We build and run our own heavy transport vehicles in our plants, and our fitters keep them going. We need a steered drive wheel for automated guided vehicles: one module that carries, drives, brakes and steers.

1. Quantity 300 a year. Aim for 6,500 euros each.
2. Each module carries 2,500 kg on flat concrete. The floor takes 5 N/mm², averaged over a wheel's contact patch. Springing is in our frame.
3. Two shifts a day. At least 100 m/min loaded, 1,050 N of pull continuously and 2,500 N when starting.
4. Steer at least 120° each way at 50°/s or more, also with the loaded vehicle standing still.
5. With power off, hold 2,500 kg on a 5% ramp. We must be able to release it by hand for towing.
6. It bolts under our frame: a flat face 480 mm above the floor, eight M10 bolts on a 310 mm circle. Only leads may pass above that face, through a 170 mm opening on the steering axis.
7. While steering, everything stays inside a 600 mm circle.
8. Supply is 48 V, with 3,275 W rated for the whole module, and 24 V for brake and sensors. Drives and controller are in the vehicle.
9. At most 210 kg, for our lift table.
10. Dusty halls, indoors. No oil on the floor. Our skirt covers the module.
11. Tyres wear out. With the module on the bench, our fitters must change one with hand tools, without opening any gearing.
12. The maker is a gear-cutting and machining shop that also casts iron. Its lathes do not take parts much over 300 mm across.

---

## What the wheel has to do

- **Weight:** 2,500 kg × 9.81 = 24.5 kN. I also take a side load of 0.3 g at the floor, 7.4 kN.
- **Ramp:** 24.5 kN × 0.05 = 1.23 kN to hold.
- **Steering at standstill:** the tread scrubs about its own middle. Over 136 mm of flat tread, friction × 24.5 kN × 136/4 gives 417 Nm at a friction of 0.5 and 584 Nm at 0.7. The patch's length adds about a tenth.

## Where the motor can go

| Layout | At the brief's limits | Verdict |
|---|---|---|
| Traction motor upright over the wheel | 105 mm between a 375 mm wheel and the frame; the motor is 154 mm long | too high |
| Motor and gearbox in line beside the wheel | fork 115 mm + motor 154 mm = 269 mm; 31 mm are left for a gearbox | too long |
| Reducer inside the wheel, motor beside it | reaches about 271 mm from the steering axis | chosen |

The steering motor cannot stand on the steering axis, because the leads need that opening. It hangs from an ear of the top plate, and its pinion walks round a toothed ring fixed to the frame.

A fork with one arm would make tyre changes easier. But on a 30 mm arm, weight and side load bend the top joint with 24.5 × 0.1 + 7.4 × 0.41 = 5.5 kNm, while the weight and four M10 screws at 40 kN hold it shut only up to (24.5 + 160) × 0.015 = 2.8 kNm. A 60 mm arm has room for more screws, but it pushes the motor out to the edge of the 600 mm circle. I use two arms, which means more dismantling.

## A wheel that fits under 480 mm

The slewing bearing takes 55 mm, the top plate 15 mm and the cross block 30 mm. A 375 mm wheel then clears the block by 4.7 mm.

The tread is 150 mm wide with 7 mm corners. I estimate that it yields 1.5 mm, still to be tested. The contact patch is then 2 × √(2 × 187.5 × 1.5) = 47 mm long, and the mean pressure 24.5 kN / (136 × 47) = 3.8 N/mm². The patch lengthens only with the cube root of the load per width, so a 100 mm wheel would give about 5.2 N/mm², over the floor's limit.

## Traction: a ratio between two limits

Of the 3,275 W, the traction motor gets 2,500 W, steering 750 W and the brake 25 W. The traction motor gives 7.96 Nm at 3,000 rpm. Speed allows at most 35:1, and continuous pull asks for at least 27.5:1 at 90% efficiency. One planetary stage of 15 and 93 teeth gives only 7.2:1, so there are two:

- First stage: 15, 39 and 93 teeth, module 1.5, ring fixed, 7.2:1.
- Second stage: 18, 30 and 78 teeth, module 2.5, planets on fixed pins, ring turning with the wheel, 4.33:1.

Together they make 31.2:1. The wheel gets 7.96 × 31.2 × 0.9 = 224 Nm, or 1,190 N of pull. At 2.4 times rated torque that is 536 Nm, or 2,860 N.

The 24 Nm brake sits on the input shaft, where it is smallest. Through the gears it holds 749 Nm, or 4.0 kN. Two screws in its outer face release it for towing.

Two 180 × 225 × 22 ball bearings carry the wheel, 110 mm apart. Each takes 12.3 kN; the side load adds 7.4 × 187.5/110 = 12.6 kN to one of them.

## Steering round an open bore

The 2.39 Nm motor drives a bought 50:1 gearbox. The pinion has 24 teeth and the ring 144, so the fork turns at 60°/s. Torque is 2.39 × 50 × 6 × 0.9 × 0.97 = 626 Nm rated and twice that at peak. The gearbox delivers 108 Nm, 215 Nm at peak, against its ratings of 120 and 240 Nm.

The bearing has one row of forty 16 mm balls in four-point raceways, which take weight and tilting together. The controller stops at 140°, sensors switch at 141.5° and steel blocks meet at 146°.

## The fork

The top plate lies on the side plates' top edges, so the weight crosses in bearing: 24.5 kN over about 12,000 mm² is 2 N/mm². The side load lifts one plate with 7.4 × 410/200 = 15.2 kN, against 12.3 kN of weight on it. Four M10 screws at 40 kN each hold the remaining 2.9 kN.

The plates are 30 mm thick, which leaves 10 mm each side of an M10 thread in the edge. Plates of 50 mm would add about 25 kg and take the module from about 187 kg to 212 kg, over the limit.

## Pieces

| Pieces | Material | Process, and what it asks |
|---|---|---|
| Outer slewing ring | 42CrMo4 | milled from a flame-cut ring, as it is too large for the lathe; hobbed; raceway hardened and ground |
| Inner ring, filling plug | 42CrMo4 | turned; the ring's raceway hardened and ground |
| Top plate, side plates, cross block, limit blocks | C45 | cut from plate or bar, milled |
| Rim | ductile iron | sand-cast on a core; 1.2° draft, 5 mm radii; pilots and flange milled, as it is about 330 mm across |
| Tread | rubber | moulded and cured on the rim |
| Output ring, first ring | 42CrMo4 | turned, teeth shaped |
| Reducer housing, end covers, seal covers, pinion retainer | C45 | turned |
| Input shaft, carrier, planets, pinion | 16MnCr5 | turned, teeth cut, case hardened; room for the cutter to run out |
| Planet pins | 100Cr6 | turned, hardened, ground |
| Cord grips; their frames | rubber; S235 | laser-cut |

The price aim decides the rim. From solid steel it would start as a 100 kg disc, most of it cut to chips. At 300 a year a pattern is soon paid for.

Motors, steering gearbox, brake, seals, sensors and all rolling bearings but the slewing bearing are bought.

## Leads that twist

Eleven leads cross the side plates through notches large enough for their plugs. Slit rubber grips close the notches afterwards. The cross block carries the leads in a channel above the tread.

They rise through the 172 mm bore to a clamp on the vehicle, with 0.5 m free. At 140° that is 280° of twist a metre, in cable made for 360°. This saves a slip ring.

## Building it and changing a tyre

1. Build the reducer as a closed cartridge, with the output ring round it.
2. Bolt it to the brake's side plate and fill it with 0.8 l of oil.
3. Add the cross block, slide on the rim with its tread, then fit the second side plate.
4. Fit top plate, brake, slewing bearing, steering drive and traction motor.
5. Pass the leads through and close the notches.

For a tyre, the slewing bearing, the motor side's cord grip and leads, the traction motor and its side plate come off. Twelve M8 screws free the rim, which passes over the 249 mm seal cover. The reducer stays shut. Those screws hold 12 × 26 kN × 0.12 × 0.132 m = 4.9 kNm by friction, against the brake's 749 Nm.

## Check against the brief

| Need | Verdict |
|---|---|
| 6,500 euros | not costed, to be done before release; served by the cast rim, the bought steering gearbox and twisting leads |
| 2,500 kg | shown only for the top joint; slewing bearing, gear teeth and bearing life over two shifts to be calculated, then tested |
| Floor, 5 N/mm² | 3.8 on average, by estimate; to be tested |
| 100 m/min | met, 112 on the loaded tread |
| 1,050 N and 2,500 N | 1,190 and 2,860 N at the tread, which leaves 0.6 and 1.5% of the load for the tyre's own rolling drag. Tyres often take 1 to 2%, so if the buyer means net pull, ratio or motor must change; drag and motor heating over two shifts to be tested |
| 120° at 50°/s | met, 140° at 60°/s; standstill torque depends on floor friction, to be tested: about 645 Nm at 0.7, against 626 rated and 1,252 at peak |
| Hold on 5%, release by hand | met, 4.0 kN against 1.23 kN; two screws |
| Frame and opening | met, 480 mm, M10 on 310 mm, 172 mm bore |
| 600 mm circle | met, about 542 mm |
| 48 V, 3,275 W | met only with a cap: at rated power the motors' shafts and the brake alone take all 3,275 W, and the motors' losses come on top, so the vehicle's controller must hold the two drives' joint input to 3,250 W, which the buyer has yet to confirm; with the brake's 25 W that makes 3,275 W. The cut comes from traction, which costs driving speed when driving and steering hard together |
| 210 kg | budgeted at 165 kg; the pieces add up to about 187 kg, to be weighed; inside the limit |
| Dust, no oil on the floor | dust lips on the wheel seals, drains ahead of motor and brake; these drip on the floor if a shaft seal leaks, and need catch cups, not in the model yet; to be tested |
| Tyre change | open: reducer and steering gearbox stay shut, but the open steering teeth part. If the buyer counts that as opening gearing, the top joint must be redrawn so that the slewing bearing stays on |

Weak spots that stay open:

- A tyre change means taking off the slewing bearing, because it covers the top plate's screws.
- The steering has no brake, and its teeth are open and rely on the skirt. The steering motor needs a brake, or the vehicle must go on steering until it stands.
- The pinion's key carries about 150 N/mm² at rated torque and 300 at peak, if the fit takes nothing. It needs a test with reversing loads. If it shears, a loaded wheel runs unsteered, so an angle encoder on the toothed ring must stop the vehicle when fork and steering motor disagree; that costs a twelfth lead.
- The winding probe's plug hangs 18 mm above the floor until it is connected or tied up; the motor needs a clip for it.

A safe stop after a sheared key is still missed: the model that follows has a seat for the angle encoder in its top plate, but no encoder. Its type, its pinion and the twelfth lead's way through cord grip and coil have to be worked out before the module is released.

design.py (build123d, millimetres) builds the pieces and their assembly, and ends with product, the parts list, where each made piece names the folder of its shop programs. Its other words: bodies: what moves as one, the first standing still; joins: how the copies of a body hold; joints: a tree, each at 0 in the pose drawn; couples: gears, screws, belts and cables; cables: drawn only; order: each copy with the way it comes from, and how far; show: about six seconds of the product at work; stands: false if it is held, hung or bolted down; mounted: what a wall, door or bench holds; part_of: the larger machine; carries: the load of its use; yearly: how many are made in a year; spec: the ratings, loads, sizes and flows of such a product; drives: what moves each axis; unit: two parts of one bought reducer or screw. Part 1 of 3:

FILE: design.py
"""AGV steering drive wheel: 375 x 150 wheel with a two-stage planetary hub, in a fork under a toothed slewing bearing."""
import math
from types import SimpleNamespace

from build123d import *


# ---------------------------------------------------------------- fits and threads
LEAD_IN = 0.5
EDGE = 1
BREAK = 0.3                    # on cut edges that a hand or a lead meets
SLIP = 0.03                    # off the shaft of a running or locating fit
PILOT_PLAY = 0.06              # off a ground spigot of 140 and more
PIN_1_PRESS, PIN_2_PRESS = 0.02, 0.03      # on the foot of a planet pin
SEAT = 0.011                   # on the shaft of a bearing or hub seat, k5
CUP_PRESS = 0.025              # off the bore that takes a drawn-cup needle bearing
END_PLAY = 0.2
PITCH = {4: 0.7, 5: 0.8, 6: 1, 8: 1.25, 10: 1.5, 12: 1}
TAP_DRILL = {4: 3.3, 5: 4.2, 6: 5, 8: 6.8, 10: 8.5, 12: 11}
CLEAR = {5: 5.5, 6: 6.6, 8: 9, 10: 11}
COUNTERBORE = {5: 9.5, 6: 11, 8: 14, 10: 17}
HEAD = {4: (7, 3), 5: (8.5, 4), 6: (10, 5), 8: (13, 6), 10: (16, 8)}     # ISO 4762: head, socket
SINK = {5: (11.2, 3), 6: (13.4, 4)}        # ISO 10642: head, socket

# ---------------------------------------------------------------- main sizes
WHEEL_D, WHEEL_W = 375, 150
AXLE_Z = WHEEL_D / 2
MOUNT_Z = 480                  # the face that bolts to the vehicle
STEERED = 12.5
STEER_RANGE, SWITCH_ANGLE, STOP_ANGLE = 140, 141.5, 146          # each way: the controller's limit, the sensors', the hard stop


def gear(module, teeth, shift=0.0, backlash=0.08):
    """Spur gear, 20 deg pressure angle; backlash comes off the tooth."""
    return SimpleNamespace(module=module, teeth=teeth, shift=shift, backlash=backlash, pitch_d=module * teeth,
                           tip_d=module * (teeth + 2 + 2 * shift), inner_tip_d=module * (teeth - 2 + 2 * shift))


RING_GEAR, PINION = gear(2.5, 144, backlash=0.1), gear(2.5, 24, backlash=0.1)
SUN_1, PLANET_1, RING_1 = gear(1.5, 15, 0.3), gear(1.5, 39, -0.3), gear(1.5, 93, -0.3)
SUN_2, PLANET_2, RING_2 = gear(2.5, 18), gear(2.5, 30), gear(2.5, 78)
STAGE_1 = 1 + RING_1.teeth / SUN_1.teeth
STAGE_2 = RING_2.teeth / SUN_2.teeth
GEARBOX_RATIO = 50


def polar(r, angle):
    return r * math.cos(math.radians(angle)), r * math.sin(math.radians(angle))


def circle_of(pcd, count, start=0.0):
    return [polar(pcd / 2, start + k * 360 / count) for k in range(count)]


def mirrored(points):
    """Places on a piece that is turned over about X."""
    return [(x, -y) for x, y in points]


# ---------------------------------------------------------------- fork
PLATE_TOP, PLATE_T, PLATE_R, PLATE_EDGE = 425, 15, 186, 1.5
PLATE_Z = PLATE_TOP - PLATE_T
EAR_FRONT, EAR_CORNER, EAR_BLEND = -165, 8, 12
LEFT_EAR_X, LEFT_EAR_BACK = -216, -76
RIGHT_EAR_X, RIGHT_EAR_BACK, RIGHT_EAR_SWEEP = 218, -69, 150
PLATE_BORE = 180
ENCODER_AT, ENCODER_BORE, ENCODER_PCD = (170, -113), 38, 48      # seat of the optional angle encoder
PINION_ANGLE = 215
PINION_AT = polar((RING_GEAR.pitch_d + PINION.pitch_d) / 2, PINION_ANGLE)

FORK_GAP, SIDE_T, SIDE_R, SIDE_EDGE = 170, 30, 141, 2
SIDE_IN, SIDE_OUT = FORK_GAP / 2, FORK_GAP / 2 + SIDE_T
SIDE_H = PLATE_Z - AXLE_Z
SIDE_PCD, SIDE_WASHER = 162, (10.5, 18, 1.6)                     # ISO 7092
SIDE_SCREWS = circle_of(SIDE_PCD, 8, 22.5)
# The top plate is screwed down on the side plates' top edges, which take the wheel load in bearing.
TOP_SCREW_X, TOP_SCREW_Y = SIDE_IN + SIDE_T / 2, (-131, -91, 91, 131)
TOP_SCREWS = [(side * TOP_SCREW_X, y) for side in (1, -1) for y in TOP_SCREW_Y]
TOP_SEAT, TOP_THREAD = 10.5, 23
# The cross block braces the side plates and carries the leads. Dowels locate it on the brake side plate, and the top plate on it.
BLOCK_GAP = 0.3                                                  # it stays clear of the top plate, so that both side plates bear
BLOCK_Z = PLATE_Z - BLOCK_GAP
BLOCK_T, BLOCK_BACK = 30, 125                                    # the cross block's back
BLOCK_SCREW_Y, BLOCK_THREAD, BLOCK_SEAT = (-110, -52, 52, 110), 19, 11
SIDE_DOWEL, SIDE_DOWEL_Y = (10, 32), (-72, 72)                   # ISO 2338, half in each piece
SIDE_DOWEL_BORE, DOWEL_ROOM = SIDE_DOWEL[0] + 0.02, 2            # F7 in the plate, which slides off; under each dowel's end in the block
TOP_DOWEL, TOP_DOWELS = (8, 24), [(0, -115), (0, 115)]
# In the top plate the front dowel has a round hole, which places it. The rear one has a slot in line with both, which only clocks it.
ROUND_AT, SLOT_AT = TOP_DOWELS
TOP_DOWEL_BORE, TOP_SLOT_L = TOP_DOWEL[0] + 0.02, 10             # F7, across the hole and the slot
BLOCK_CLAMPS = [(sx * 45, sy * 105) for sx in (1, -1) for sy in (1, -1)]     # holes that hold the block for milling
CHANNEL_W, WELL, WELL_R, WELL_BLEND = 76, (104, 172), 28, 12     # cable ways in the cross block
NOTCH_W, NOTCH_DEPTH, NOTCH_R = 64, 24, 11                       # cable way, which every plug passes
GRIP_T, GRIP_SEAT = 6, 3                                         # rubber cord grips, in a rebate round each notch
GRIP_SQUEEZE, GRIP_SLIT = 0.12, 0.15                             # a grip is laid round its leads outside the fork, then pushed home
GRIP_FRAME, GRIP_FRAME_R, GRIP_SCREWS, GRIP_THREAD = (84, 44, 3), 6, [(-22, -35), (22, -35)], 11
TRACTION_LANES = [(-24, 8), (-11, 8), (2, 8), (14, 5), (24, 4)]  # place along the notch, cable diameter
STEERING_LANES = [(-25, 4), (-15, 5), (-5, 5.5), (5, 5.5), (15, 5.5), (25, 5)]
CABLE_DROP = 16                                                  # of the cables under the top plate
WEEP_W, WEEP_DEPTH, WEEP_TO = 6, 8, 66                           # drains what passes a shaft seal, ahead of brake and motor

# ---------------------------------------------------------------- slewing bearing
RING_LIFT = 6                  # of the outer ring over the top plate
RING_Z = PLATE_TOP + RING_LIFT
RING_H, RING_TEETH_H, RING_FACE_D, TOOTH_BEVEL = MOUNT_Z - RING_Z, 41, 350, 2
CHASSIS_PCD, CHASSIS_THREAD = 310, 15
CHASSIS_HOLES = circle_of(CHASSIS_PCD, 8, 22.5)
INNER_H, INNER_BORE, INNER_PCD, INNER_SEAT, INNER_SPIGOT = 51, 172, 200, 12, 3
INNER_SCREWS = circle_of(INNER_PCD, 8)
INNER_HOLES = circle_of(INNER_PCD, 8, 22.5)                      # in the ring itself, counted from the plug
INNER_PILOT = PLATE_BORE - PILOT_PLAY
SEAL_IN_D, SEAL_OUT_D, SEAL_H = 243, 257, 5
SEAL_GROOVE_D, SEAL_FOOT, SEAL_LIP = 240, 2, 0.8                 # the lip is bent that far by the outer ring
RACE_D, RACE_GAP, RACE_W, RACE_R, RACE_PLAY = 250, 3, 33, 8.3, 0.02      # four-point raceway
BALL_D, BALLS, SPACER_D, SPACER_L = 16, 40, 14, 9
BALL_STEP = 360 / BALLS
BALL_CHORD = RACE_D * math.sin(math.radians(BALL_STEP / 2))
CLOSING_D, CLOSING_T = 15.6, 3.5                                 # the flat spacers beside the filling plug
RACE_LOW = 12                  # from the top plate to the lower seal's seat
RACE_Z, RACE_HIGH = RACE_LOW + RACE_W / 2, RACE_LOW + RACE_W
PLUG_ANGLE, PLUG_PIN_D, PLUG_PIN_L = -67.5, 6, 40
PLUG_D, PLUG_FROM, PLUG_TO, PLUG_RELIEF = 18, 87, 122.5, 0.2
NIPPLE_ANGLE, NIPPLE_Z, NIPPLE_THREAD, GREASE_WAY = -45, 15, 9, 3
LIMIT_AT, STOP_AT = (0, -CHASSIS_PCD / 2), (0, CHASSIS_PCD / 2)  # like blocks under the outer ring and on the top plate
LIMIT_ARC, LIMIT_W, LIMIT_CORNER, LIMIT_T = 180 - STOP_ANGLE, 32, 5, 9
LIMIT_SUNK, LIMIT_PLAY, LIMIT_SEAT, STOP_SEAT = 4, 0.1, 27, 6.5          # their pockets and screw seats
SENSOR_D, SENSOR_L = 12, 40
SENSORS = [polar(CHASSIS_PCD / 2, s * (SWITCH_ANGLE + LIMIT_ARC / 2) - 90) for s in (1, -1)]

# ---------------------------------------------------------------- motors, gearbox, brake
TRACTION = SimpleNamespace(frame=130, flat=80, rear_flat=62, corner=166, pilot=110, pilot_h=5, pcd=145, screw=8, flange=12, body=85, rear=26,
                           cap_d=60, cap=31, shaft=22, shaft_l=57, stator=116, air=72, bearing=(25, 52, 15), groove=2,
                           box=(48, 30, 16), box_at=112, lid=6, gland=(29, 20), outlet=(20, 18, 4), outlet_turn=20, bevel=3.5, tie=8, label=(18, 31, 52))
STEERING = SimpleNamespace(frame=80, flat=46, rear_flat=40, corner=104, pilot=70, pilot_h=3, pcd=90, screw=5, flange=8, body=56, rear=26,
                           cap_d=52, cap=20, shaft=19, shaft_l=35, stator=70, air=42, bearing=(20, 42, 12), groove=1.5,
                           box=(34, 24, 5), box_at=76, lid=3, gland=(22, 16), outlet=(18, 16, 1), outlet_turn=0, bevel=2, tie=5.5, label=(16, 31, 28))
LABEL_T, OUTLET_GLAND, OUTLET_FOOT = 0.5, (12, 7), 1.5            # rating plates; the encoder cables' glands, on a square foot
MOTOR_HOLES = circle_of(TRACTION.pcd, 4, 45)                     # 130 mm servo flange
MOTOR_THREAD = 17
PROBE_BOX = (50, 46, 31)       # junction box of the winding temperature probe: across, down, along
PROBE_SEAM_AT, SEAM = 10, 0.6  # where its cover begins
POWER_PLUG, PLUG_NOSE, PLUG_COLLAR = (20, 17, 48), 16, 3         # across, high, long
BOX_W, BOX_PILOT, BOX_PILOT_H, BOX_PCD, BOX_FLANGE = 84, 80, 8, 100, 10  # output face of a 90 frame planetary gearbox
BOX_HEAD, BOX_BODY, BOX_NECK, BOX_ADAPTER = 50, 52, 18, 40
BOX_CORNER, BOX_ROUND, BOX_RING_D, BOX_NECK_D, BOX_FLUTE = 114, 98, 88, 78, 9
BOX_L = BOX_HEAD + BOX_BODY + BOX_NECK + BOX_ADAPTER
BOX_HOLES = circle_of(BOX_PCD, 4, 45)
# The motor adapter is a part of its own, screwed to the gearbox's neck from inside the motor's seat.
ADAPTER_Z, ADAPTER_PILOT, ADAPTER_PILOT_H = BOX_ADAPTER - BOX_L, 50, 3
ADAPTER_SCREWS, ADAPTER_SEAT, ADAPTER_THREAD = circle_of(60, 4), 10, 12
BOX_INPUT_D, BOX_FLOOR = 44, 15                                  # the clamp hub's bore, and the wall round it
CLAMP_X, CLAMP_Z, CLAMP_SEAT, CLAMP_PLUG_D = 14, 24 - BOX_L, 5, 10       # the motor shaft's clamp screw
CLAMP_AT = Pos(CLAMP_X, -CLAMP_SEAT, CLAMP_Z) * Rot(90, 0, 0)
BOX_SHAFT, BOX_SHOULDER, BOX_SHAFT_TOP = 22, 11, 49
PINION_HUB_D, PINION_HUB, PINION_H = 48, 10, 41
RETAINER_D, RETAINER_T, RETAINER_SPIGOT = 40, 5, 2
KEY_W, KEY_RISE, KEYWAY_RISE = 6, 2.5, 2.8                       # DIN 6885 6 x 6
BRAKE_FLANGE, BRAKE_D, BRAKE_DISC_D, BRAKE_DISC_T, BRAKE_ARMATURE, BRAKE_COIL = 8, 120, 96, 7, 7, 28
BRAKE_BORE, BRAKE_PCD, BRAKE_OUTLET, BRAKE_OUTLET_ANGLE = 40, 107, 38, 160
RELEASE_SCREWS, RELEASE_L, RELEASE_PARKED = circle_of(BRAKE_PCD, 2, 90), 35, 1   # tightened, they draw the armature back for towing
BRAKE_EARS, BAND_L, BAND_T = 5, 23, 2                            # the flange's square part; the cover ring that shuts the disc in
BAND_BEAD, BAND_GROOVE_D, BAND_GRIP = 1.5, BRAKE_D - 2, 0.4      # its two beads, their grooves, and how far they are drawn into them
BRAKE_L = BRAKE_FLANGE + BRAKE_DISC_T + END_PLAY + BRAKE_ARMATURE + EDGE + BRAKE_COIL

# ---------------------------------------------------------------- wheel and reducer, along the axle from the wheel's middle
RIM_D, TREAD_R = 298, 7
# The cast rim is crowned: the tread is 23 to 24 thick where it carries, and wraps the crown's shoulders, which hold it sideways.
CROWN_D, CROWN_W, RIM_LIP, CAST_DRAFT, CAST_R = 329, 124, 6, 1.2, 5
RIBS, RIB_D, RIB_END_D = 24, 6, 3.4                              # low ribs across the crown key the tread against its torque
# The rim slides on from the motor's side, over the seal cover, and is bolted to the hub's shoulder in the wheel's middle plane.
HUB_D, HUB_FLANGE_D, HUB_SHOULDER_D = 250, 281, 214
HUB_LAND, HUB_FLANGE_LAND, HUB_RELIEF = 30, 25, 1                # the two pilots, laid in assembly paste, and what comes off ahead of each
RIM_RECESS_D, RIM_PCD = 278, 264
RIM_SEAT, RIM_PAD, RIM_RECESS_LIP = HUB_LAND, 2, 10              # the flange's thickness, its raised faces, the recess's machined mouth
RIM_SCREWS, RIM_THREAD = circle_of(RIM_PCD, 12, 15), 17
RIM_KEY, RIM_KEY_AT = (12, 8, 22), 16                            # DIN 6885; it lines up the screw holes
WHEEL_BEARING, BEARING_X = (180, 225, 22), 44                    # 61836 C3
BEARING_PRESS, JOURNAL_PLAY = 0.035, 0.02                        # N6 for the turning outer rings, g6 for the standing inner ones
BEARING_FLOAT = 0.5                                              # the brake's side locates; the other inner ring slides so far each way
WHEEL_SEAL, SEAL_LEAD_D, SEAL_LEAD_ANGLE = (190, 215, 12), 183, 30       # DIN 3760 AS, and its lead-in to ISO 6194
LID_D, LID_T, LID_LIP, LID_BORE, LID_PCD, LID_THREAD = HUB_D - HUB_RELIEF, 6, 2.5, 191, 236, 12
LID_SCREWS = circle_of(LID_PCD, 8)
BEARING_SEAT = WHEEL_BEARING[1] - BEARING_PRESS
LID_SPIGOT, LID_PILOT = WHEEL_W / 2 - BEARING_X - WHEEL_BEARING[2], BEARING_SEAT - 0.12
O_RING, O_GROOVE_W, O_GROOVE_AT, O_SQUEEZE = (215, 2), 2.7, -3, 0.2      # ISO 3601, stretched 3% into its groove on each seal cover's spigot
O_GROOVE_D = WHEEL_BEARING[1] - 2 * O_RING[1] * (1 - O_SQUEEZE)
O_LEAD_L, O_LEAD_ANGLE = 2.5, 20                                 # lead-in of the hub's bores; its mouth is 1 wider than the fitted ring
O_LEAD_D = round(BEARING_SEAT + 2 * O_LEAD_L * math.tan(math.radians(O_LEAD_ANGLE)), 1)
COVER_L, COVER_SPIGOT, COVER_THREAD = SIDE_IN - BEARING_X, 10, 18
HOUSING_D, WINDOW_D, WINDOW_H, WEB_T, COLLAR_H = 186, 86, 34, 16, 14
HOUSING_BORE, ROOM_D, REGISTER_D, REGISTER_H = 54, 142, 148, 3
REGISTER_PILOT, COVER_PILOT, JOURNAL_D = REGISTER_D - PILOT_PLAY, TRACTION.pilot - 0.045, WHEEL_BEARING[0] - JOURNAL_PLAY
HOUSING_L = WINDOW_H + WEB_T + COLLAR_H
RING_1_X = HOUSING_L - BEARING_X
RING_1_L = BEARING_X - RING_1_X
RING_2_FROM, RING_2_TO = -42, -11
ORBIT_1, ORBIT_2 = (SUN_1.pitch_d + PLANET_1.pitch_d) / 2, (SUN_2.pitch_d + PLANET_2.pitch_d) / 2
PLANETS_1, PLANETS_2 = circle_of(2 * ORBIT_1, 3), circle_of(2 * ORBIT_2, 3, 90)
# The axle's screws seat steel on steel, at 40 kN (M10) and 26 kN (M8). A cap pressed in over each head keeps the oil in.
LEG_SCREWS, LEG_SEAT, LEG_THREAD = circle_of(132, 3, 30), 17, 24
STACK_SCREWS, STACK_SEAT, STACK_THREAD = circle_of(SIDE_PCD, 8), 13, 17
LEG_CAP, STACK_CAP, CAP_SUNK = (19, 6), (16, 4), 0.5             # rubber-covered end caps, in H8 seats with a shoulder
# The reducer runs in 0.8 l of gear oil ISO VG 220, up to the axle. It is filled at the level port, which lies behind the brake and not over it.
OIL_PORTS = LEVEL_AT, VENT_AT = circle_of(SIDE_PCD, 4)[1:3]      # in the brake-side cover, behind and above
PORT_D, PORT_PITCH, PORT_THREAD, PORT_ACCESS = 10, 1, 11, 18     # M10 x 1, and the key's way through the side plate
PORT_BORE = PORT_D - PORT_PITCH
FILL_TO, FILL_W, FILL_DEPTH = polar(SIDE_PCD / 2, 64), 8, 6      # a slot leads from the level port past the planet that faces it
# The first stage's room drains through its floor into the hub, and the hub through a plug that is turned down to the side plate's notch.
FLOOR_DRAIN_D, FLOOR_DRAIN_ANGLES = 8, (-11, 11)                 # each side of the lowest screw
FLOOR_DRAIN_Z = HOUSING_L - COLLAR_H / 2
DRAIN_R, DRAIN_ANGLE = RIM_PCD / 2, -180 / RING_2.teeth          # between two rim screws
SUMP_D, SUMP_X, DRAIN_L, DRAIN_POINT = 6, -7.5, 69, 2.7          # the cross hole from the hub's floor; the drain's depth and its drill's point
OIL_PLUG, BREATHER = (14, 4, 8), (14, 16, 8)                     # head across and high, thread
WASHER_T = 1
NEEDLE_1, NEEDLE_2 = (12, 18, 16), (20, 26, 30)                  # HK1216, HK2030
PLANET_1_BORE, PLANET_2_BORE = NEEDLE_1[1] - CUP_PRESS, NEEDLE_2[1] - CUP_PRESS
WASHER_1_D, WASHER_2_D = 26, 35                                  # AS1226, AS2035
PLANET_1_W, PLANET_2_W = NEEDLE_1[2], WINDOW_H - 2 * WASHER_T - END_PLAY
PIN_1_FOOT, PIN_1_HEAD, PIN_1_HEAD_T = 10, 22, 3
PIN_1_L = PLANET_1_W + 2 * WASHER_T + END_PLAY
PIN_2_FOOT, PIN_2_NOSE = 18, 11
BUSH = (20, 26, 20, 32, 3)                                       # bore, outside, length, flange, its thickness
CARRIER_PLAY = 0.4             # in the bushes: carrier and second sun centre themselves in their meshes, and the planets share the load
CARRIER_RECESS_D, CARRIER_RECESS = WASHER_2_D + 0.5, BUSH[4] + WASHER_T      # for a bush's flange and the first sun's thrust washer
CARRIER_FLOAT, CARRIER_D, CARRIER_T, CARRIER_NECK, SUN_2_W = 0.5, 108, 13, 37, 31        # the neck is a gear shaper's run-out
CARRIER_X, CARRIER_FACE = -BEARING_X + BUSH[4] + CARRIER_FLOAT, RING_1_X + REGISTER_H
CARRIER_L = CARRIER_FACE - CARRIER_X
# The input shaft has one bearing of its own. Its other end rides on the motor's shaft, so that no two bearings stand close and fight.
FIXED_BEARING, FIXED_X = (17, 35, 10), -58                       # 6003
SMALL_SEAL, LARGE_SEAL = (16, 35, 7), (35, 52, 7)                # DIN 3760
TRACK_LEAD, SOCKET_LEAD, SOCKET_LEAD_D = 3, 4, 32                # the seals' lead-ins, about 20 deg
CLIP_14, CLIP_17, CLIP_BORE = (13.4, 19, 1), (16.2, 22, 1), (29, 37, 1.5)        # DIN 471 and 472: inside, outside, thick
GROOVE_PLAY = 0.1
SHAFT_FROM, SHAFT_TO, BRAKE_SEAT_D, BRAKE_SEAT_FROM, BRAKE_SEAT_TO = -143, 100, 14, -139, -114
SUN_1_FROM, SUN_1_TO = CARRIER_FACE + CARRIER_FLOAT, 40
TRACK_FROM, TRACK_TO, FIXED_SEAT_FROM = BRAKE_SEAT_TO + TRACK_LEAD, -63, -61      # the brake-side seal's track, which the bearing passes clear
SHAFT_NECK, SOCKET_D, SOCKET_X, HOB_BEVEL = 19, LARGE_SEAL[0], 53, 6     # the bevel's length clears the hob
SOCKET_FLOOR, SOCKET_RELIEF_D, SOCKET_RELIEF_X, KEYWAY_END = 56, 29, 60, 64      # takes a 130 frame servo's shaft of up to 58
BRAKE_KEY, BRAKE_KEY_AT = (5, 5, 16), -127                       # DIN 6885
BRAKE_POCKET_D, BRAKE_POCKET_X, MOTOR_ROOM_X = 96, -71, 64
BRAKE_WALL_BORE, MOTOR_WALL_BORE = 25, 47
REST_BORE, REST_L = SOCKET_D + 0.6, 4                            # holds the socket off its seal while the motor is out

# ---------------------------------------------------------------- half sections of the round pieces: (diameter, z[, chamfer])
_low, _high = RACE_LOW - RING_LIFT, RACE_HIGH - RING_LIFT
OUTER_RING = [(SEAL_OUT_D, 0, EDGE), (RING_GEAR.tip_d, 0, EDGE), (RING_GEAR.tip_d, RING_TEETH_H, TOOTH_BEVEL), (RING_FACE_D, RING_TEETH_H),
              (RING_FACE_D, RING_H, EDGE), (SEAL_OUT_D, RING_H, EDGE), (SEAL_OUT_D, _high), (RACE_D + RACE_GAP, _high),
              (RACE_D + RACE_GAP, _low), (SEAL_OUT_D, _low)]
INNER_RING = [(INNER_BORE, -INNER_SPIGOT, EDGE), (INNER_PILOT, -INNER_SPIGOT, LEAD_IN), (INNER_PILOT, 0), (SEAL_IN_D, 0, LEAD_IN),
              (SEAL_IN_D, RACE_LOW - SEAL_FOOT), (SEAL_GROOVE_D, RACE_LOW - SEAL_FOOT), (SEAL_GROOVE_D, RACE_LOW), (RACE_D - RACE_GAP, RACE_LOW),
              (RACE_D - RACE_GAP, RACE_HIGH), (SEAL_GROOVE_D, RACE_HIGH), (SEAL_GROOVE_D, RACE_HIGH + SEAL_FOOT), (SEAL_IN_D, RACE_HIGH + SEAL_FOOT),
              (SEAL_IN_D, INNER_H, LEAD_IN), (INNER_BORE, INNER_H, EDGE)]
FILLING_PLUG = [(0, 0), (PLUG_D - SLIP, 0, LEAD_IN), (PLUG_D - SLIP, PLUG_TO - PLUG_FROM, LEAD_IN), (0, PLUG_TO - PLUG_FROM)]
PINION_BLANK = [(BOX_SHAFT, 0, LEAD_IN), (PINION_HUB_D, 0, LEAD_IN), (PINION_HUB_D, PINION_HUB), (PINION.tip_d, PINION_HUB, LEAD_IN),
                (PINION.tip_d, PINION_H, LEAD_IN), (BOX_SHAFT, PINION_H, LEAD_IN)]
RETAINER = [(CLEAR[6], -RETAINER_SPIGOT), (BOX_SHAFT - 0.2, -RETAINER_SPIGOT, LEAD_IN), (BOX_SHAFT - 0.2, 0), (RETAINER_D, 0),
            (RETAINER_D, RETAINER_T, LEAD_IN), (SINK[6][0], RETAINER_T), (CLEAR[6], RETAINER_T - (SINK[6][0] - CLEAR[6]) / 2)]
_w = WHEEL_W / 2
HUB_PILOT, FLANGE_PILOT, FLANGE_LAND_TO = HUB_D - PILOT_PLAY, HUB_FLANGE_D - PILOT_PLAY, HUB_FLANGE_LAND - _w
_pad, _mouth = HUB_FLANGE_D - HUB_RELIEF, _w - RIM_RECESS_LIP
BRAKE_RELIEF = [(HUB_FLANGE_D, FLANGE_LAND_TO), (RIM_D, FLANGE_LAND_TO + 8), (RIM_D, RIM_PAD), (_pad + 2 * RIM_PAD, RIM_PAD), (_pad, 0)]       # cored
MOTOR_RELIEF = [(RIM_RECESS_D, RIM_SEAT), (RIM_RECESS_D + 2 * RIM_PAD, RIM_SEAT - RIM_PAD), (RIM_D, RIM_SEAT - RIM_PAD), (RIM_D, _mouth - 10),
                (RIM_RECESS_D, _mouth)]
RIM_ROOM = [(0, -_w), (HUB_FLANGE_D + 2 * EDGE, -_w), (HUB_FLANGE_D, EDGE - _w), *BRAKE_RELIEF, (HUB_D, 0, EDGE), (HUB_D, RIM_SEAT, LEAD_IN), *MOTOR_RELIEF,
            (RIM_RECESS_D, _w - EDGE), (RIM_RECESS_D + 2 * EDGE, _w), (0, _w)]
OUTPUT_RING = [(O_LEAD_D, -_w), (FLANGE_PILOT, -_w, EDGE), (FLANGE_PILOT, FLANGE_LAND_TO), (HUB_FLANGE_D - HUB_RELIEF, FLANGE_LAND_TO + 2 * HUB_RELIEF),
               (HUB_FLANGE_D - HUB_RELIEF, 0, LEAD_IN), (HUB_PILOT, 0), (HUB_PILOT, HUB_LAND), (LID_D, HUB_LAND + 2 * HUB_RELIEF), (LID_D, _w, LEAD_IN),
               (O_LEAD_D, _w), (BEARING_SEAT, _w - O_LEAD_L), (BEARING_SEAT, BEARING_X), (HUB_SHOULDER_D, BEARING_X), (HUB_SHOULDER_D, RING_2_TO),
               (RING_2.inner_tip_d, RING_2_TO, LEAD_IN), (RING_2.inner_tip_d, RING_2_FROM, LEAD_IN), (HUB_SHOULDER_D, RING_2_FROM),
               (HUB_SHOULDER_D, -BEARING_X), (BEARING_SEAT, -BEARING_X), (BEARING_SEAT, O_LEAD_L - _w)]
SEAL_COVER = [(WHEEL_SEAL[1], -LID_SPIGOT, EDGE), (LID_PILOT, -LID_SPIGOT, LEAD_IN), (LID_PILOT, O_GROOVE_AT - O_GROOVE_W),
              (O_GROOVE_D, O_GROOVE_AT - O_GROOVE_W), (O_GROOVE_D, O_GROOVE_AT), (LID_PILOT, O_GROOVE_AT), (LID_PILOT, 0), (LID_D, 0),
              (LID_D, LID_T, LEAD_IN), (LID_BORE, LID_T, LEAD_IN), (LID_BORE, LID_T - LID_LIP), (WHEEL_SEAL[1], LID_T - LID_LIP)]
_top = HOUSING_L + REGISTER_H - LEAD_IN
HOUSING = [(HOUSING_BORE, 0), (HOUSING_D, 0, LEAD_IN), (HOUSING_D, HOUSING_L, LEAD_IN), (REGISTER_PILOT, HOUSING_L), (REGISTER_PILOT, _top, LEAD_IN),
           (ROOM_D, _top, LEAD_IN), (ROOM_D, WINDOW_H + WEB_T), (HOUSING_BORE, WINDOW_H + WEB_T, LEAD_IN)]
FIRST_RING = [(REGISTER_D, 0, LEAD_IN), (HOUSING_D, 0, LEAD_IN), (HOUSING_D, RING_1_L - BEARING_FLOAT, LEAD_IN),
              (WHEEL_BEARING[0] - EDGE, RING_1_L - BEARING_FLOAT), (WHEEL_BEARING[0] - EDGE, RING_1_L), (REGISTER_D, RING_1_L, LEAD_IN),
              (REGISTER_D, RING_1_L - REGISTER_H), (RING_1.inner_tip_d, RING_1_L - REGISTER_H, LEAD_IN), (RING_1.inner_tip_d, REGISTER_H, LEAD_IN),
              (REGISTER_D, REGISTER_H)]
_end = COVER_L + COVER_SPIGOT
LAND_TO = COVER_L - round((WHEEL_SEAL[0] - SEAL_LEAD_D) / 2 / math.tan(math.radians(SEAL_LEAD_ANGLE)), 1)
BRAKE_JOURNAL_L, MOTOR_JOURNAL_L = WHEEL_BEARING[2], WHEEL_BEARING[2] + BEARING_FLOAT
BRAKE_JOURNAL, MOTOR_JOURNAL = ([(JOURNAL_D, 0, LEAD_IN), (JOURNAL_D, length), (WHEEL_SEAL[0], length, LEAD_IN), (WHEEL_SEAL[0], LAND_TO), (SEAL_LEAD_D, COVER_L),
                                 (COVER_PILOT, COVER_L), (COVER_PILOT, _end, EDGE)] for length in (BRAKE_JOURNAL_L, MOTOR_JOURNAL_L))
BRAKE_SEAT_Z = -FIXED_X - BEARING_X                              # the fixed bearing's outer face, in its cover
_floor, _groove = -BRAKE_POCKET_X - BEARING_X, BRAKE_SEAT_Z + CLIP_BORE[2] + GROOVE_PLAY
BRAKE_COVER = [(BRAKE_WALL_BORE, 0, LEAD_IN), *BRAKE_JOURNAL, (BRAKE_POCKET_D, _end, LEAD_IN), (BRAKE_POCKET_D, _floor), (FIXED_BEARING[1], _floor, LEAD_IN),
               (FIXED_BEARING[1], _groove), (CLIP_BORE[1], _groove), (CLIP_BORE[1], BRAKE_SEAT_Z), (FIXED_BEARING[1], BRAKE_SEAT_Z),
               (FIXED_BEARING[1], BRAKE_SEAT_Z - FIXED_BEARING[2]), (BRAKE_WALL_BORE, BRAKE_SEAT_Z - FIXED_BEARING[2])]
_nose, _room, SEAL_FLOOR = LEAD_IN - REGISTER_H, MOTOR_ROOM_X - BEARING_X, _end - LARGE_SEAL[2]
MOTOR_COVER = [(ROOM_D, _nose, LEAD_IN), (REGISTER_PILOT, _nose, LEAD_IN), (REGISTER_PILOT, 0), *MOTOR_JOURNAL, (LARGE_SEAL[1], _end, LEAD_IN),
               (LARGE_SEAL[1], SEAL_FLOOR), (REST_BORE, SEAL_FLOOR), (REST_BORE, SEAL_FLOOR - REST_L, EDGE), (MOTOR_WALL_BORE, SEAL_FLOOR - REST_L),
               (MOTOR_WALL_BORE, _room, LEAD_IN), (ROOM_D, _room)]
_disc = CARRIER_L - CARRIER_T
CARRIER = [(BUSH[1], 0, LEAD_IN), (SUN_2.tip_d, 0, LEAD_IN), (SUN_2.tip_d, SUN_2_W), (CARRIER_NECK, SUN_2_W), (CARRIER_NECK, _disc),
           (CARRIER_D, _disc, LEAD_IN), (CARRIER_D, CARRIER_L, LEAD_IN), (CARRIER_RECESS_D, CARRIER_L), (CARRIER_RECESS_D, CARRIER_L - CARRIER_RECESS),
           (BUSH[1], CARRIER_L - CARRIER_RECESS, LEAD_IN)]
FIRST_PLANET, SECOND_PLANET = ([(bore, 0, LEAD_IN), (g.tip_d, 0, LEAD_IN), (g.tip_d, w, LEAD_IN), (bore, w, LEAD_IN)]
                               for g, bore, w in ((PLANET_1, PLANET_1_BORE, PLANET_1_W), (PLANET_2, PLANET_2_BORE, PLANET_2_W)))
FIRST_PIN = [(0, 1 - CARRIER_T), (PIN_1_FOOT + PIN_1_PRESS, 1 - CARRIER_T, LEAD_IN), (PIN_1_FOOT + PIN_1_PRESS, 0), (NEEDLE_1[0] - SLIP, 0),
             (NEEDLE_1[0] - SLIP, PIN_1_L), (PIN_1_HEAD, PIN_1_L), (PIN_1_HEAD, PIN_1_L + PIN_1_HEAD_T, LEAD_IN), (0, PIN_1_L + PIN_1_HEAD_T)]
SECOND_PIN = [(0, 1 - WEB_T), (PIN_2_FOOT + PIN_2_PRESS, 1 - WEB_T, LEAD_IN), (PIN_2_FOOT + PIN_2_PRESS, 0), (NEEDLE_2[0] - SLIP, 0),
              (NEEDLE_2[0] - SLIP, WINDOW_H + PIN_2_NOSE, EDGE), (0, WINDOW_H + PIN_2_NOSE)]
CLIP_14_X, CLIP_17_X, FIXED_SHOULDER = BRAKE_SEAT_FROM - CLIP_14[2] - GROOVE_PLAY, FIXED_X - CLIP_17[2] - GROOVE_PLAY, FIXED_X + FIXED_BEARING[2]
HUB_SEAT, TRACK_D, FIXED_SEAT, BUSH_SEAT = BRAKE_SEAT_D + SEAT, SMALL_SEAL[0], FIXED_BEARING[0] + SEAT, BUSH[0] - CARRIER_PLAY
SOCKET_TRACK_TO = SHAFT_TO - SOCKET_LEAD
INPUT_SHAFT = [(0, SHAFT_FROM), (HUB_SEAT, SHAFT_FROM, LEAD_IN), (HUB_SEAT, CLIP_14_X), (CLIP_14[0], CLIP_14_X),
               (CLIP_14[0], BRAKE_SEAT_FROM), (HUB_SEAT, BRAKE_SEAT_FROM), (HUB_SEAT, BRAKE_SEAT_TO), (TRACK_D, TRACK_FROM), (TRACK_D, TRACK_TO),
               (FIXED_SEAT, FIXED_SEAT_FROM), (FIXED_SEAT, CLIP_17_X), (CLIP_17[0], CLIP_17_X), (CLIP_17[0], FIXED_X), (FIXED_SEAT, FIXED_X),
               (FIXED_SEAT, FIXED_SHOULDER), (BUSH_SEAT, FIXED_SHOULDER, 0.3), (BUSH_SEAT, SUN_1_FROM),
               (SUN_1.tip_d, SUN_1_FROM, LEAD_IN), (SUN_1.tip_d, SUN_1_TO), (SHAFT_NECK, SUN_1_TO), (SHAFT_NECK, SOCKET_X),
               (SUN_1.tip_d, SOCKET_X), (SOCKET_D, SOCKET_X + HOB_BEVEL), (SOCKET_D, SOCKET_TRACK_TO), (SOCKET_LEAD_D, SHAFT_TO),
               (TRACTION.shaft, SHAFT_TO, LEAD_IN), (TRACTION.shaft, KEYWAY_END), (SOCKET_RELIEF_D, KEYWAY_END), (SOCKET_RELIEF_D, SOCKET_RELIEF_X),
               (TRACTION.shaft, SOCKET_RELIEF_X), (TRACTION.shaft, SOCKET_FLOOR), (0, SOCKET_FLOOR)]

UP = (Align.CENTER, Align.CENTER, Align.MIN)
DOWN = (Align.CENTER, Align.CENTER, Align.MAX)


# ---------------------------------------------------------------- sketches and features that several pieces share
def chamfered(points):
    """The corners (diameter, z) of a half section, each chamfer opened into its two ends."""
    corners = []
    for before, (d, z, *size), after in zip([points[-1], *points], points, [*points[1:], points[0]]):
        for d2, z2, *_ in (before, after) if size else ():
            share = size[0] / math.hypot((d2 - d) / 2, z2 - z)
            corners.append((d + (d2 - d) * share, z + (z2 - z) * share))
        corners += [] if size else [(d, z)]
    return corners


def half_section(points):
    with BuildSketch(Plane.XZ) as sketch:
        with BuildLine():
            Polyline([(d / 2, z) for d, z in chamfered(points)], close=True)
        make_face()
    return sketch.sketch


def flank(g, r, inner=False):
    """Half the angle that a tooth (of an inner gear: a gap) spans at radius r, in degrees."""
    alpha = math.radians(20)
    at_r = math.acos(min(g.pitch_d / 2 * math.cos(alpha) / r, 1))
    thick = g.module * (math.pi / 2 + 2 * g.shift * math.tan(alpha)) + (g.backlash if inner else -g.backlash)
    return math.degrees(thick / g.pitch_d + math.tan(alpha) - alpha - math.tan(at_r) + at_r)


def tooth(g, inner=False):
    """One tooth on +X (of an inner gear: one gap) as (radius, angle): its foot, then three points of the involute."""
    middle = g.pitch_d / 2 + g.shift * g.module
    root, top = (middle - 1.1 * g.module, middle + 1.25 * g.module) if inner else (middle - 1.25 * g.module, middle + 1.05 * g.module)
    start = max(root, g.pitch_d / 2 * math.cos(math.radians(20)))
    return [(r, flank(g, r, inner)) for r in (root, start, (start + top) / 2, top)]


def gear_outline(g, inner=False):
    """The outline runs a little past the blank's tips."""
    points, edges, step = tooth(g, inner), [], 360 / g.teeth
    for k in range(g.teeth):
        rise, fall = ([polar(r, k * step + side * a) for r, a in points] for side in (-1, 1))
        edges += [Edge.make_three_point_arc(*rise[1:]), Edge.make_line(rise[-1], fall[-1]), Edge.make_three_point_arc(*fall[1:]),
                  Edge.make_line(fall[0], polar(points[0][0], (k + 1) * step - points[0][1]))]
        if rise[0] != rise[1]:
            edges += [Edge.make_line(*rise[:2]), Edge.make_line(*fall[:2])]
    return Wire(edges)


def tooth_gaps(g, z, inner=False):
    """What the cutter takes from a blank, as a sketch at height z."""
    outline = gear_outline(g, inner)
    return Pos(0, 0, z) * (Face(outline) if inner else Face(Wire.make_circle(g.tip_d / 2 + g.module), [outline]))


RACE_OFFSET = (RACE_R - BALL_D / 2 - RACE_PLAY) / math.sqrt(2)   # of each arc's centre from the ball's


def raceway(z):
    """Gothic arch: four arcs that touch the ball at 45 deg."""
    tip = math.sqrt(RACE_R ** 2 - RACE_OFFSET ** 2) - RACE_OFFSET
    corners = [(RACE_D / 2 + x, z + y) for x, y in circle_of(2 * tip, 4)]
    with BuildSketch(Plane.XZ) as sketch:
        with BuildLine():
            for a, b in zip(corners, corners[1:] + corners[:1]):
                RadiusArc(a, b, -RACE_R)
        make_face()
    return sketch.sketch


def drill_depth(size, thread):
    return thread + 3 * PITCH[size]


def tapped_hole(size, thread):
    """A blind tapped hole going down from the origin, as a tool to subtract."""
    deep = drill_depth(size, thread)
    with BuildPart(mode=Mode.PRIVATE) as hole:
        revolve(half_section([(0, 0), (size, 0), (size, -thread), (TAP_DRILL[size], -thread), (TAP_DRILL[size], -deep), (0, -deep)]), Axis.Z)
    return hole.part


def on(z, points, down=False):
    """Places at height z; down: for features that enter from below."""
    return [Pos(x, y, z) * Rot(180 * down, 0, 0) for x, y in points]


def mouths(part, *levels):
    """The rims of the holes and pockets in the flat faces at these heights."""
    faces = [face for face in part.faces().filter_by(Plane.XY) if any(abs(face.center().Z - z) < 0.01 for z in levels)]
    return ShapeList(edge for face in faces for wire in face.inner_wires() for edge in wire.edges())


def ring(bore, outside, width, z=0):
    with BuildPart() as part:
        with BuildSketch(Plane.XY.offset(z)):
            Circle(outside / 2)
            Circle(bore / 2, mode=Mode.SUBTRACT)
        extrude(amount=width)
    return part.part


def turned(points):
    with BuildPart() as part:
        revolve(half_section(points), Axis.Z)
    return part.part


# ---------------------------------------------------------------- slewing bearing
def limit_outline(play=0):
    """Origin on the screw, the steering axis toward +Y. The ends point at that axis, so that two blocks meet face to face."""
    with BuildSketch(mode=Mode.PRIVATE) as sketch:
        with Locations((0, CHASSIS_PCD / 2)):
            Circle((CHASSIS_PCD + LIMIT_W) / 2)
            Circle((CHASSIS_PCD - LIMIT_W) / 2, mode=Mode.SUBTRACT)
            Polygon((0, 0), *(polar(CHASSIS_PCD, s * LIMIT_ARC / 2 - 90) for s in (-1, 1)), align=None, mode=Mode.INTERSECT)
        fillet(sketch.vertices(), LIMIT_CORNER)
        if play:
            offset(amount=play)
    return sketch.sketch


def make_outer_ring():
    with BuildPart() as part:
        revolve(half_section(OUTER_RING), Axis.Z)
        revolve(raceway(RACE_Z - RING_LIFT), Axis.Z, mode=Mode.SUBTRACT)
        with Locations(on(RING_H, CHASSIS_HOLES)):
            Hole(10 / 2, CHASSIS_THREAD)
            Hole(TAP_DRILL[10] / 2)
        with Locations(on(RING_H, [LIMIT_AT])):
            CounterBoreHole(CLEAR[6] / 2, COUNTERBORE[6] / 2, LIMIT_SEAT)
        extrude(Pos(*LIMIT_AT) * limit_outline(LIMIT_PLAY), LIMIT_SUNK, dir=(0, 0, 1), mode=Mode.SUBTRACT)
        chamfer(mouths(part, 0, RING_H).filter_by(lambda e: e.length < SEAL_OUT_D), BREAK)
        # After hobbing, both ends of every tooth have their edges broken by BREAK; they are drawn square
        extrude(tooth_gaps(RING_GEAR, 0), RING_TEETH_H, dir=(0, 0, 1), mode=Mode.SUBTRACT)
    return part.part


def make_inner_ring():
    with BuildPart() as part:
        revolve(half_section(INNER_RING), Axis.Z)
        revolve(raceway(RACE_Z), Axis.Z, mode=Mode.SUBTRACT)
        with Locations(on(INNER_H, INNER_HOLES)):
            CounterBoreHole(CLEAR[10] / 2, COUNTERBORE[10] / 2, INNER_SEAT)
        with BuildSketch(Plane.YZ), Locations((0, RACE_Z)):      # filling hole
            Circle(PLUG_D / 2)
        extrude(amount=RACE_D / 2, mode=Mode.SUBTRACT)
        with Locations(on(INNER_H, [(INNER_PCD / 2, 0)])):
            Hole(PLUG_PIN_D / 2)
        chamfer(mouths(part, INNER_H).filter_by(lambda e: e.radius < COUNTERBORE[10]), BREAK)
        with Locations(Rot(0, 0, NIPPLE_ANGLE) * Pos(INNER_BORE / 2 - 1, 0, NIPPLE_Z) * Rot(0, -90, 0)):     # grease way
            add(tapped_hole(6, NIPPLE_THREAD + 1), mode=Mode.SUBTRACT)
            Cylinder(GREASE_WAY / 2, (RACE_D - INNER_BORE) / 2 + 1, align=DOWN, mode=Mode.SUBTRACT)
    return part.part


def make_filling_plug():
    with BuildPart() as part:
        revolve(half_section(FILLING_PLUG), Axis.Z)
        with Locations(Pos(0, 0, -PLUG_FROM) * Rot(90, 0, 0)):   # its stretch of raceway is relieved and carries no load
            Torus(RACE_D / 2 - PLUG_RELIEF, BALL_D / 2, mode=Mode.SUBTRACT)
        with BuildSketch(Plane.XZ), Locations((0, INNER_PCD / 2 - PLUG_FROM)):
            Circle(PLUG_PIN_D / 2)
        extrude(amount=PLUG_D, both=True, mode=Mode.SUBTRACT)
    return part.part


def make_limit_block():
    with BuildPart() as part:
        extrude(limit_outline(), LIMIT_T, dir=(0, 0, 1))
        chamfer(part.edges().group_by(Axis.Z)[-1], LEAD_IN)
        Hole(6 / 2)
    return part.part


def make_ball():
    with BuildPart() as part:
        Sphere(BALL_D / 2)
    return part.part


def make_ball_spacer():
    with BuildPart() as part:
        Cylinder(SPACER_D / 2, SPACER_L)
        with Locations([(0, 0, s * BALL_CHORD / 2) for s in (1, -1)]):
            Sphere(BALL_D / 2 + 0.03, mode=Mode.SUBTRACT)
    return part.part


def make_closing_spacer():
    """Flat, so that the last ball slides in between two of them."""
    with BuildPart() as part:
        Cylinder(CLOSING_D / 2, CLOSING_T)
    return part.part

def make_slewing_seal():
    foot, lip = RACE_D - RACE_GAP, SEAL_OUT_D + 2 * SEAL_LIP
    return turned([(SEAL_GROOVE_D, 0), (foot, 0), (foot + 2, SEAL_H - 2), (lip, SEAL_H - 1), (lip, SEAL_H), (SEAL_IN_D, SEAL_H),
                   (SEAL_IN_D, SEAL_FOOT), (SEAL_GROOVE_D, SEAL_FOOT)])


def make_grease_nipple():
    """DIN 3405 A, M6: a flush cup, which the cables pass."""
    with BuildPart() as part:
        revolve(half_section([(0, -5.5), (6, -5.5), (6, 0), (0, 0)]), Axis.Z)
        with BuildSketch():
            RegularPolygon(7 / 2, 6, major_radius=False)
        extrude(amount=3)
        revolve(half_section([(0, 1), (2, 1), (6, 3), (0, 3)]), Axis.Z, mode=Mode.SUBTRACT)
    return part.part


# ---------------------------------------------------------------- fork
def top_plate_outline():
    reach, bearing = math.hypot(RIGHT_EAR_X, RIGHT_EAR_BACK), math.atan2(RIGHT_EAR_BACK, RIGHT_EAR_X)
    apart = PLATE_R + RIGHT_EAR_SWEEP
    tangent = polar(PLATE_R, math.degrees(bearing + math.acos((apart ** 2 + reach ** 2 - RIGHT_EAR_SWEEP ** 2) / (2 * apart * reach))))
    with BuildSketch(mode=Mode.PRIVATE) as sketch:
        with BuildLine():
            Polyline(tangent, (0, 0), (0, LEFT_EAR_BACK), (LEFT_EAR_X + EAR_CORNER, LEFT_EAR_BACK), (LEFT_EAR_X, LEFT_EAR_BACK - EAR_CORNER),
                     (LEFT_EAR_X, EAR_FRONT + EAR_CORNER), (LEFT_EAR_X + EAR_CORNER, EAR_FRONT), (RIGHT_EAR_X - EAR_CORNER, EAR_FRONT),
                     (RIGHT_EAR_X, EAR_FRONT + EAR_CORNER), (RIGHT_EAR_X, RIGHT_EAR_BACK))
            RadiusArc((RIGHT_EAR_X, RIGHT_EAR_BACK), tangent, RIGHT_EAR_SWEEP)
        make_face()
        Circle(PLATE_R)
        fillet([v for v in sketch.vertices() if abs(math.hypot(v.X, v.Y) - PLATE_R) < 0.01 and v.Y < -1], EAR_BLEND)
    return sketch.sketch


GEARBOX_HOLES = [(PINION_AT[0] + x, PINION_AT[1] + y) for x, y in BOX_HOLES]
ENCODER_HOLES = [(ENCODER_AT[0] + x, ENCODER_AT[1] + y) for x, y in circle_of(ENCODER_PCD, 4)]
PLATE_BORES = [((0, 0), PLATE_BORE), (PINION_AT, BOX_PILOT), (ENCODER_AT, ENCODER_BORE)]


def dowel_slot():
    with BuildSketch(mode=Mode.PRIVATE) as sketch, Locations(SLOT_AT):
        SlotOverall(TOP_SLOT_L, TOP_DOWEL_BORE, rotation=90)
    return sketch.sketch


def make_top_plate():
    with BuildPart() as part:
        extrude(top_plate_outline(), PLATE_T, dir=(0, 0, 1))
        chamfer(part.edges().group_by(Axis.Z)[-1], PLATE_EDGE)
        for at, d in PLATE_BORES:
            with Locations(at):
                Hole(d / 2)
        with BuildSketch():
            with Locations(ROUND_AT):
                Circle(TOP_DOWEL_BORE / 2)
            add(dowel_slot())
        extrude(amount=PLATE_T, mode=Mode.SUBTRACT)
        chamfer([*mouths(part, PLATE_T), *part.edges().group_by(Axis.Z)[0]], LEAD_IN)
        seats = mouths(part, 0, PLATE_T)
        with Locations(on(PLATE_T, TOP_SCREWS)):
            CounterBoreHole(CLEAR[10] / 2, COUNTERBORE[10] / 2, TOP_SEAT)
        extrude(Pos(*STOP_AT, PLATE_T) * Rot(0, 0, 180) * limit_outline(LIMIT_PLAY), LIMIT_SUNK, dir=(0, 0, -1), mode=Mode.SUBTRACT)
        with Locations(on(0, [STOP_AT], down=True)):
            CounterBoreHole(CLEAR[6] / 2, COUNTERBORE[6] / 2, STOP_SEAT)
        for points, d in ((INNER_SCREWS, 10), (GEARBOX_HOLES, 6), (ENCODER_HOLES, 4), (SENSORS, SENSOR_D)):
            with Locations(points):
                Hole(d / 2)
        chamfer(mouths(part, 0, PLATE_T) - seats, BREAK)
    return part.part


def side_plate_outline():
    with BuildSketch(mode=Mode.PRIVATE) as sketch:
        Circle(SIDE_R)
        Rectangle(2 * SIDE_R, SIDE_H, align=(Align.CENTER, Align.MIN))
        with Locations((0, SIDE_H)):
            RectangleRounded(NOTCH_W, 2 * NOTCH_DEPTH, NOTCH_R, mode=Mode.SUBTRACT)
    return sketch.sketch


def cord_grip_outline():
    with BuildSketch(mode=Mode.PRIVATE) as sketch:
        RectangleRounded(NOTCH_W + 2 * GRIP_SEAT, 2 * NOTCH_DEPTH + 2 * GRIP_SEAT, NOTCH_R + GRIP_SEAT)
        split(bisect_by=Plane.XZ)
    return sketch.sketch


def grip_frame_outline():
    with BuildSketch(mode=Mode.PRIVATE) as sketch:
        RectangleRounded(GRIP_FRAME[0], 2 * GRIP_FRAME[1], GRIP_FRAME_R)
        RectangleRounded(NOTCH_W, 2 * NOTCH_DEPTH, NOTCH_R, mode=Mode.SUBTRACT)
        split(bisect_by=Plane.XZ.offset(EDGE))
    return sketch.sketch


GRIP_AT, FRAME_AT = Pos(0, SIDE_H, SIDE_T - GRIP_T), Pos(0, SIDE_H, SIDE_T)
GRIP_HOLES = [(x, SIDE_H + y) for x, y in GRIP_SCREWS]
BLOCK_SCREWS, SIDE_DOWELS = ([(y, BLOCK_Z - BLOCK_T / 2 - AXLE_Z) for y in row] for row in (BLOCK_SCREW_Y, SIDE_DOWEL_Y))
TOP_HOLES = [(y, SIDE_H, TOP_SCREW_X - SIDE_IN) for y in TOP_SCREW_Y]
PORT_HOLES = [(-back, -down) for down, back in OIL_PORTS]


def make_side_plate():
    """Origin on the axle, in the inner face; +Y is up."""
    with BuildPart() as part:
        extrude(side_plate_outline(), SIDE_T)
        chamfer(part.edges().group_by(Axis.Z)[-1].filter_by(lambda e: e.length > 2 * NOTCH_W), SIDE_EDGE)
        chamfer(part.edges().group_by(Axis.Z)[0], BREAK)
        Hole(TRACTION.pilot / 2)
        chamfer(part.edges().filter_by(GeomType.CIRCLE).filter_by(lambda e: abs(e.radius - TRACTION.pilot / 2) < 0.01), LEAD_IN)
        extrude(GRIP_AT * cord_grip_outline(), GRIP_T, dir=(0, 0, 1), mode=Mode.SUBTRACT)
        chamfer(part.edges().group_by(Axis.Z)[-1].filter_by(lambda e: e.center().Y > SIDE_H - 2 * NOTCH_DEPTH), BREAK)
        with BuildSketch(Plane.XY.offset(SIDE_T)), Locations((0, -WEEP_TO / 2)):
            SlotCenterToCenter(WEEP_TO, WEEP_W, rotation=90)
        extrude(amount=-WEEP_DEPTH, mode=Mode.SUBTRACT)
        with Locations(SIDE_SCREWS):
            Hole(CLEAR[10] / 2)
        with Locations([Pos(at) * Rot(-90, 0, 0) for at in TOP_HOLES]):
            add(tapped_hole(10, TOP_THREAD), mode=Mode.SUBTRACT)
        with Locations(on(SIDE_T, MOTOR_HOLES)):
            add(tapped_hole(8, MOTOR_THREAD), mode=Mode.SUBTRACT)
        with Locations(on(SIDE_T, GRIP_HOLES)):
            add(tapped_hole(5, GRIP_THREAD), mode=Mode.SUBTRACT)
        with Locations(on(SIDE_T, BLOCK_SCREWS)):
            CounterBoreHole(CLEAR[10] / 2, COUNTERBORE[10] / 2, BLOCK_SEAT)
        chamfer(mouths(part, SIDE_T).filter_by(GeomType.CIRCLE).filter_by(lambda e: abs(e.radius - COUNTERBORE[10] / 2) < 0.01), BREAK)
    return part.part


def make_brake_side_plate():
    plain = make_side_plate()
    with BuildPart() as part:
        add(plain)
        with Locations(SIDE_DOWELS):
            Hole(SIDE_DOWEL_BORE / 2)
        with Locations(on(SIDE_T, PORT_HOLES)):
            CounterSinkHole(PORT_ACCESS / 2, PORT_ACCESS / 2 + BREAK, SIDE_T, 90)
        with BuildSketch():                                      # notch for the drain plug
            SlotCenterPoint((0, -SIDE_R), (0, -DRAIN_R), PORT_ACCESS)
        extrude(amount=SIDE_T, mode=Mode.SUBTRACT)
        rims = ShapeList([*part.edges().group_by(Axis.Z)[0], *part.edges().group_by(Axis.Z)[-1]])
        chamfer(rims.filter_by(lambda e: math.hypot(e.center().X, e.center().Y + DRAIN_R) < PORT_ACCESS), BREAK)
    return part.part


def cable_well(past=0):
    """The channel from notch to notch, and the well in which the leads begin their coil."""
    with BuildSketch(mode=Mode.PRIVATE) as sketch:
        Rectangle(FORK_GAP + 2 * past, CHANNEL_W)
        RectangleRounded(*WELL, WELL_R)
        fillet([v for v in sketch.vertices() if abs(abs(v.X) - WELL[0] / 2) + abs(abs(v.Y) - CHANNEL_W / 2) < 0.01], WELL_BLEND)
    return sketch.sketch


def block_ends(row, ends=(1, -1)):
    return [Pos(s * SIDE_IN, y, -BLOCK_T / 2) * Rot(0, s * 90, 0) for s in ends for y in row]


def make_cross_block():
    """Origin under the steering axis, in the top face. The channel keeps the cables off the tread."""
    well = cable_well(EDGE)
    with BuildPart() as part:
        with Locations((0, -SIDE_R, 0)):
            Box(FORK_GAP, SIDE_R + BLOCK_BACK, BLOCK_T, align=(Align.CENTER, Align.MIN, Align.MAX))
        chamfer(part.edges(), BREAK)
        extrude(well, NOTCH_DEPTH, dir=(0, 0, -1), mode=Mode.SUBTRACT)
        rim = part.edges().group_by(Axis.Z)[-1].filter_by(lambda e: abs(e.center().X) < SIDE_IN - EDGE and abs(e.center().Y) < WELL[1] / 2 + EDGE)
        chamfer(rim, EDGE)
        with Locations(block_ends(BLOCK_SCREW_Y)):
            add(tapped_hole(10, BLOCK_THREAD), mode=Mode.SUBTRACT)
        with Locations(block_ends(SIDE_DOWEL_Y, ends=[-1])):
            Hole(SIDE_DOWEL[0] / 2, SIDE_DOWEL[1] / 2 + DOWEL_ROOM)
        with Locations(TOP_DOWELS):
            Hole(TOP_DOWEL[0] / 2, TOP_DOWEL[1] / 2 + DOWEL_ROOM)
        with Locations(BLOCK_CLAMPS):
            Hole(CLEAR[8] / 2)
        chamfer(mouths(part, 0, -BLOCK_T), BREAK)
    return part.part


def make_grip_frame():
    """Open at the top, so that it goes over the leads."""
    with BuildPart() as part:
        extrude(grip_frame_outline(), GRIP_FRAME[2], dir=(0, 0, 1))
        with Locations(GRIP_SCREWS):
            Hole(CLEAR[5] / 2)
    return part.part


def grip_hole(cable_d):
    return round(cable_d * (1 - GRIP_SQUEEZE), 1)


def cord_grip(lanes):
    """Origin in the middle of the edge that the top plate covers."""
    with BuildPart() as part:
        extrude(cord_grip_outline(), GRIP_T, dir=(0, 0, 1))
        for lane, d in lanes:
            with Locations((lane, -CABLE_DROP)):
                Hole(grip_hole(d) / 2)
                Box(GRIP_SLIT, CABLE_DROP, GRIP_T, align=(Align.CENTER, Align.MIN, Align.MIN), mode=Mode.SUBTRACT)
    return part.part


def make_traction_cord_grip():
    return cord_grip(TRACTION_LANES)


def make_steering_cord_grip():
    return cord_grip(STEERING_LANES)


def keyway(bore, width=KEY_W, rise=KEYWAY_RISE, z=0):
    with BuildSketch(Plane.XY.offset(z)) as sketch:
        Rectangle(bore / 2 + rise, width, align=(Align.MIN, Align.CENTER))
    return sketch.sketch


def make_pinion():
    with BuildPart() as part:
        revolve(half_section(PINION_BLANK), Axis.Z)
        extrude(keyway(BOX_SHAFT), PINION_H, mode=Mode.SUBTRACT)
        extrude(tooth_gaps(PINION, PINION_HUB), PINION_H - PINION_HUB, dir=(0, 0, 1), mode=Mode.SUBTRACT)
    return part.part


def make_pinion_retainer():
    with BuildPart() as part:
        revolve(half_section(RETAINER), Axis.Z)
    return part.part
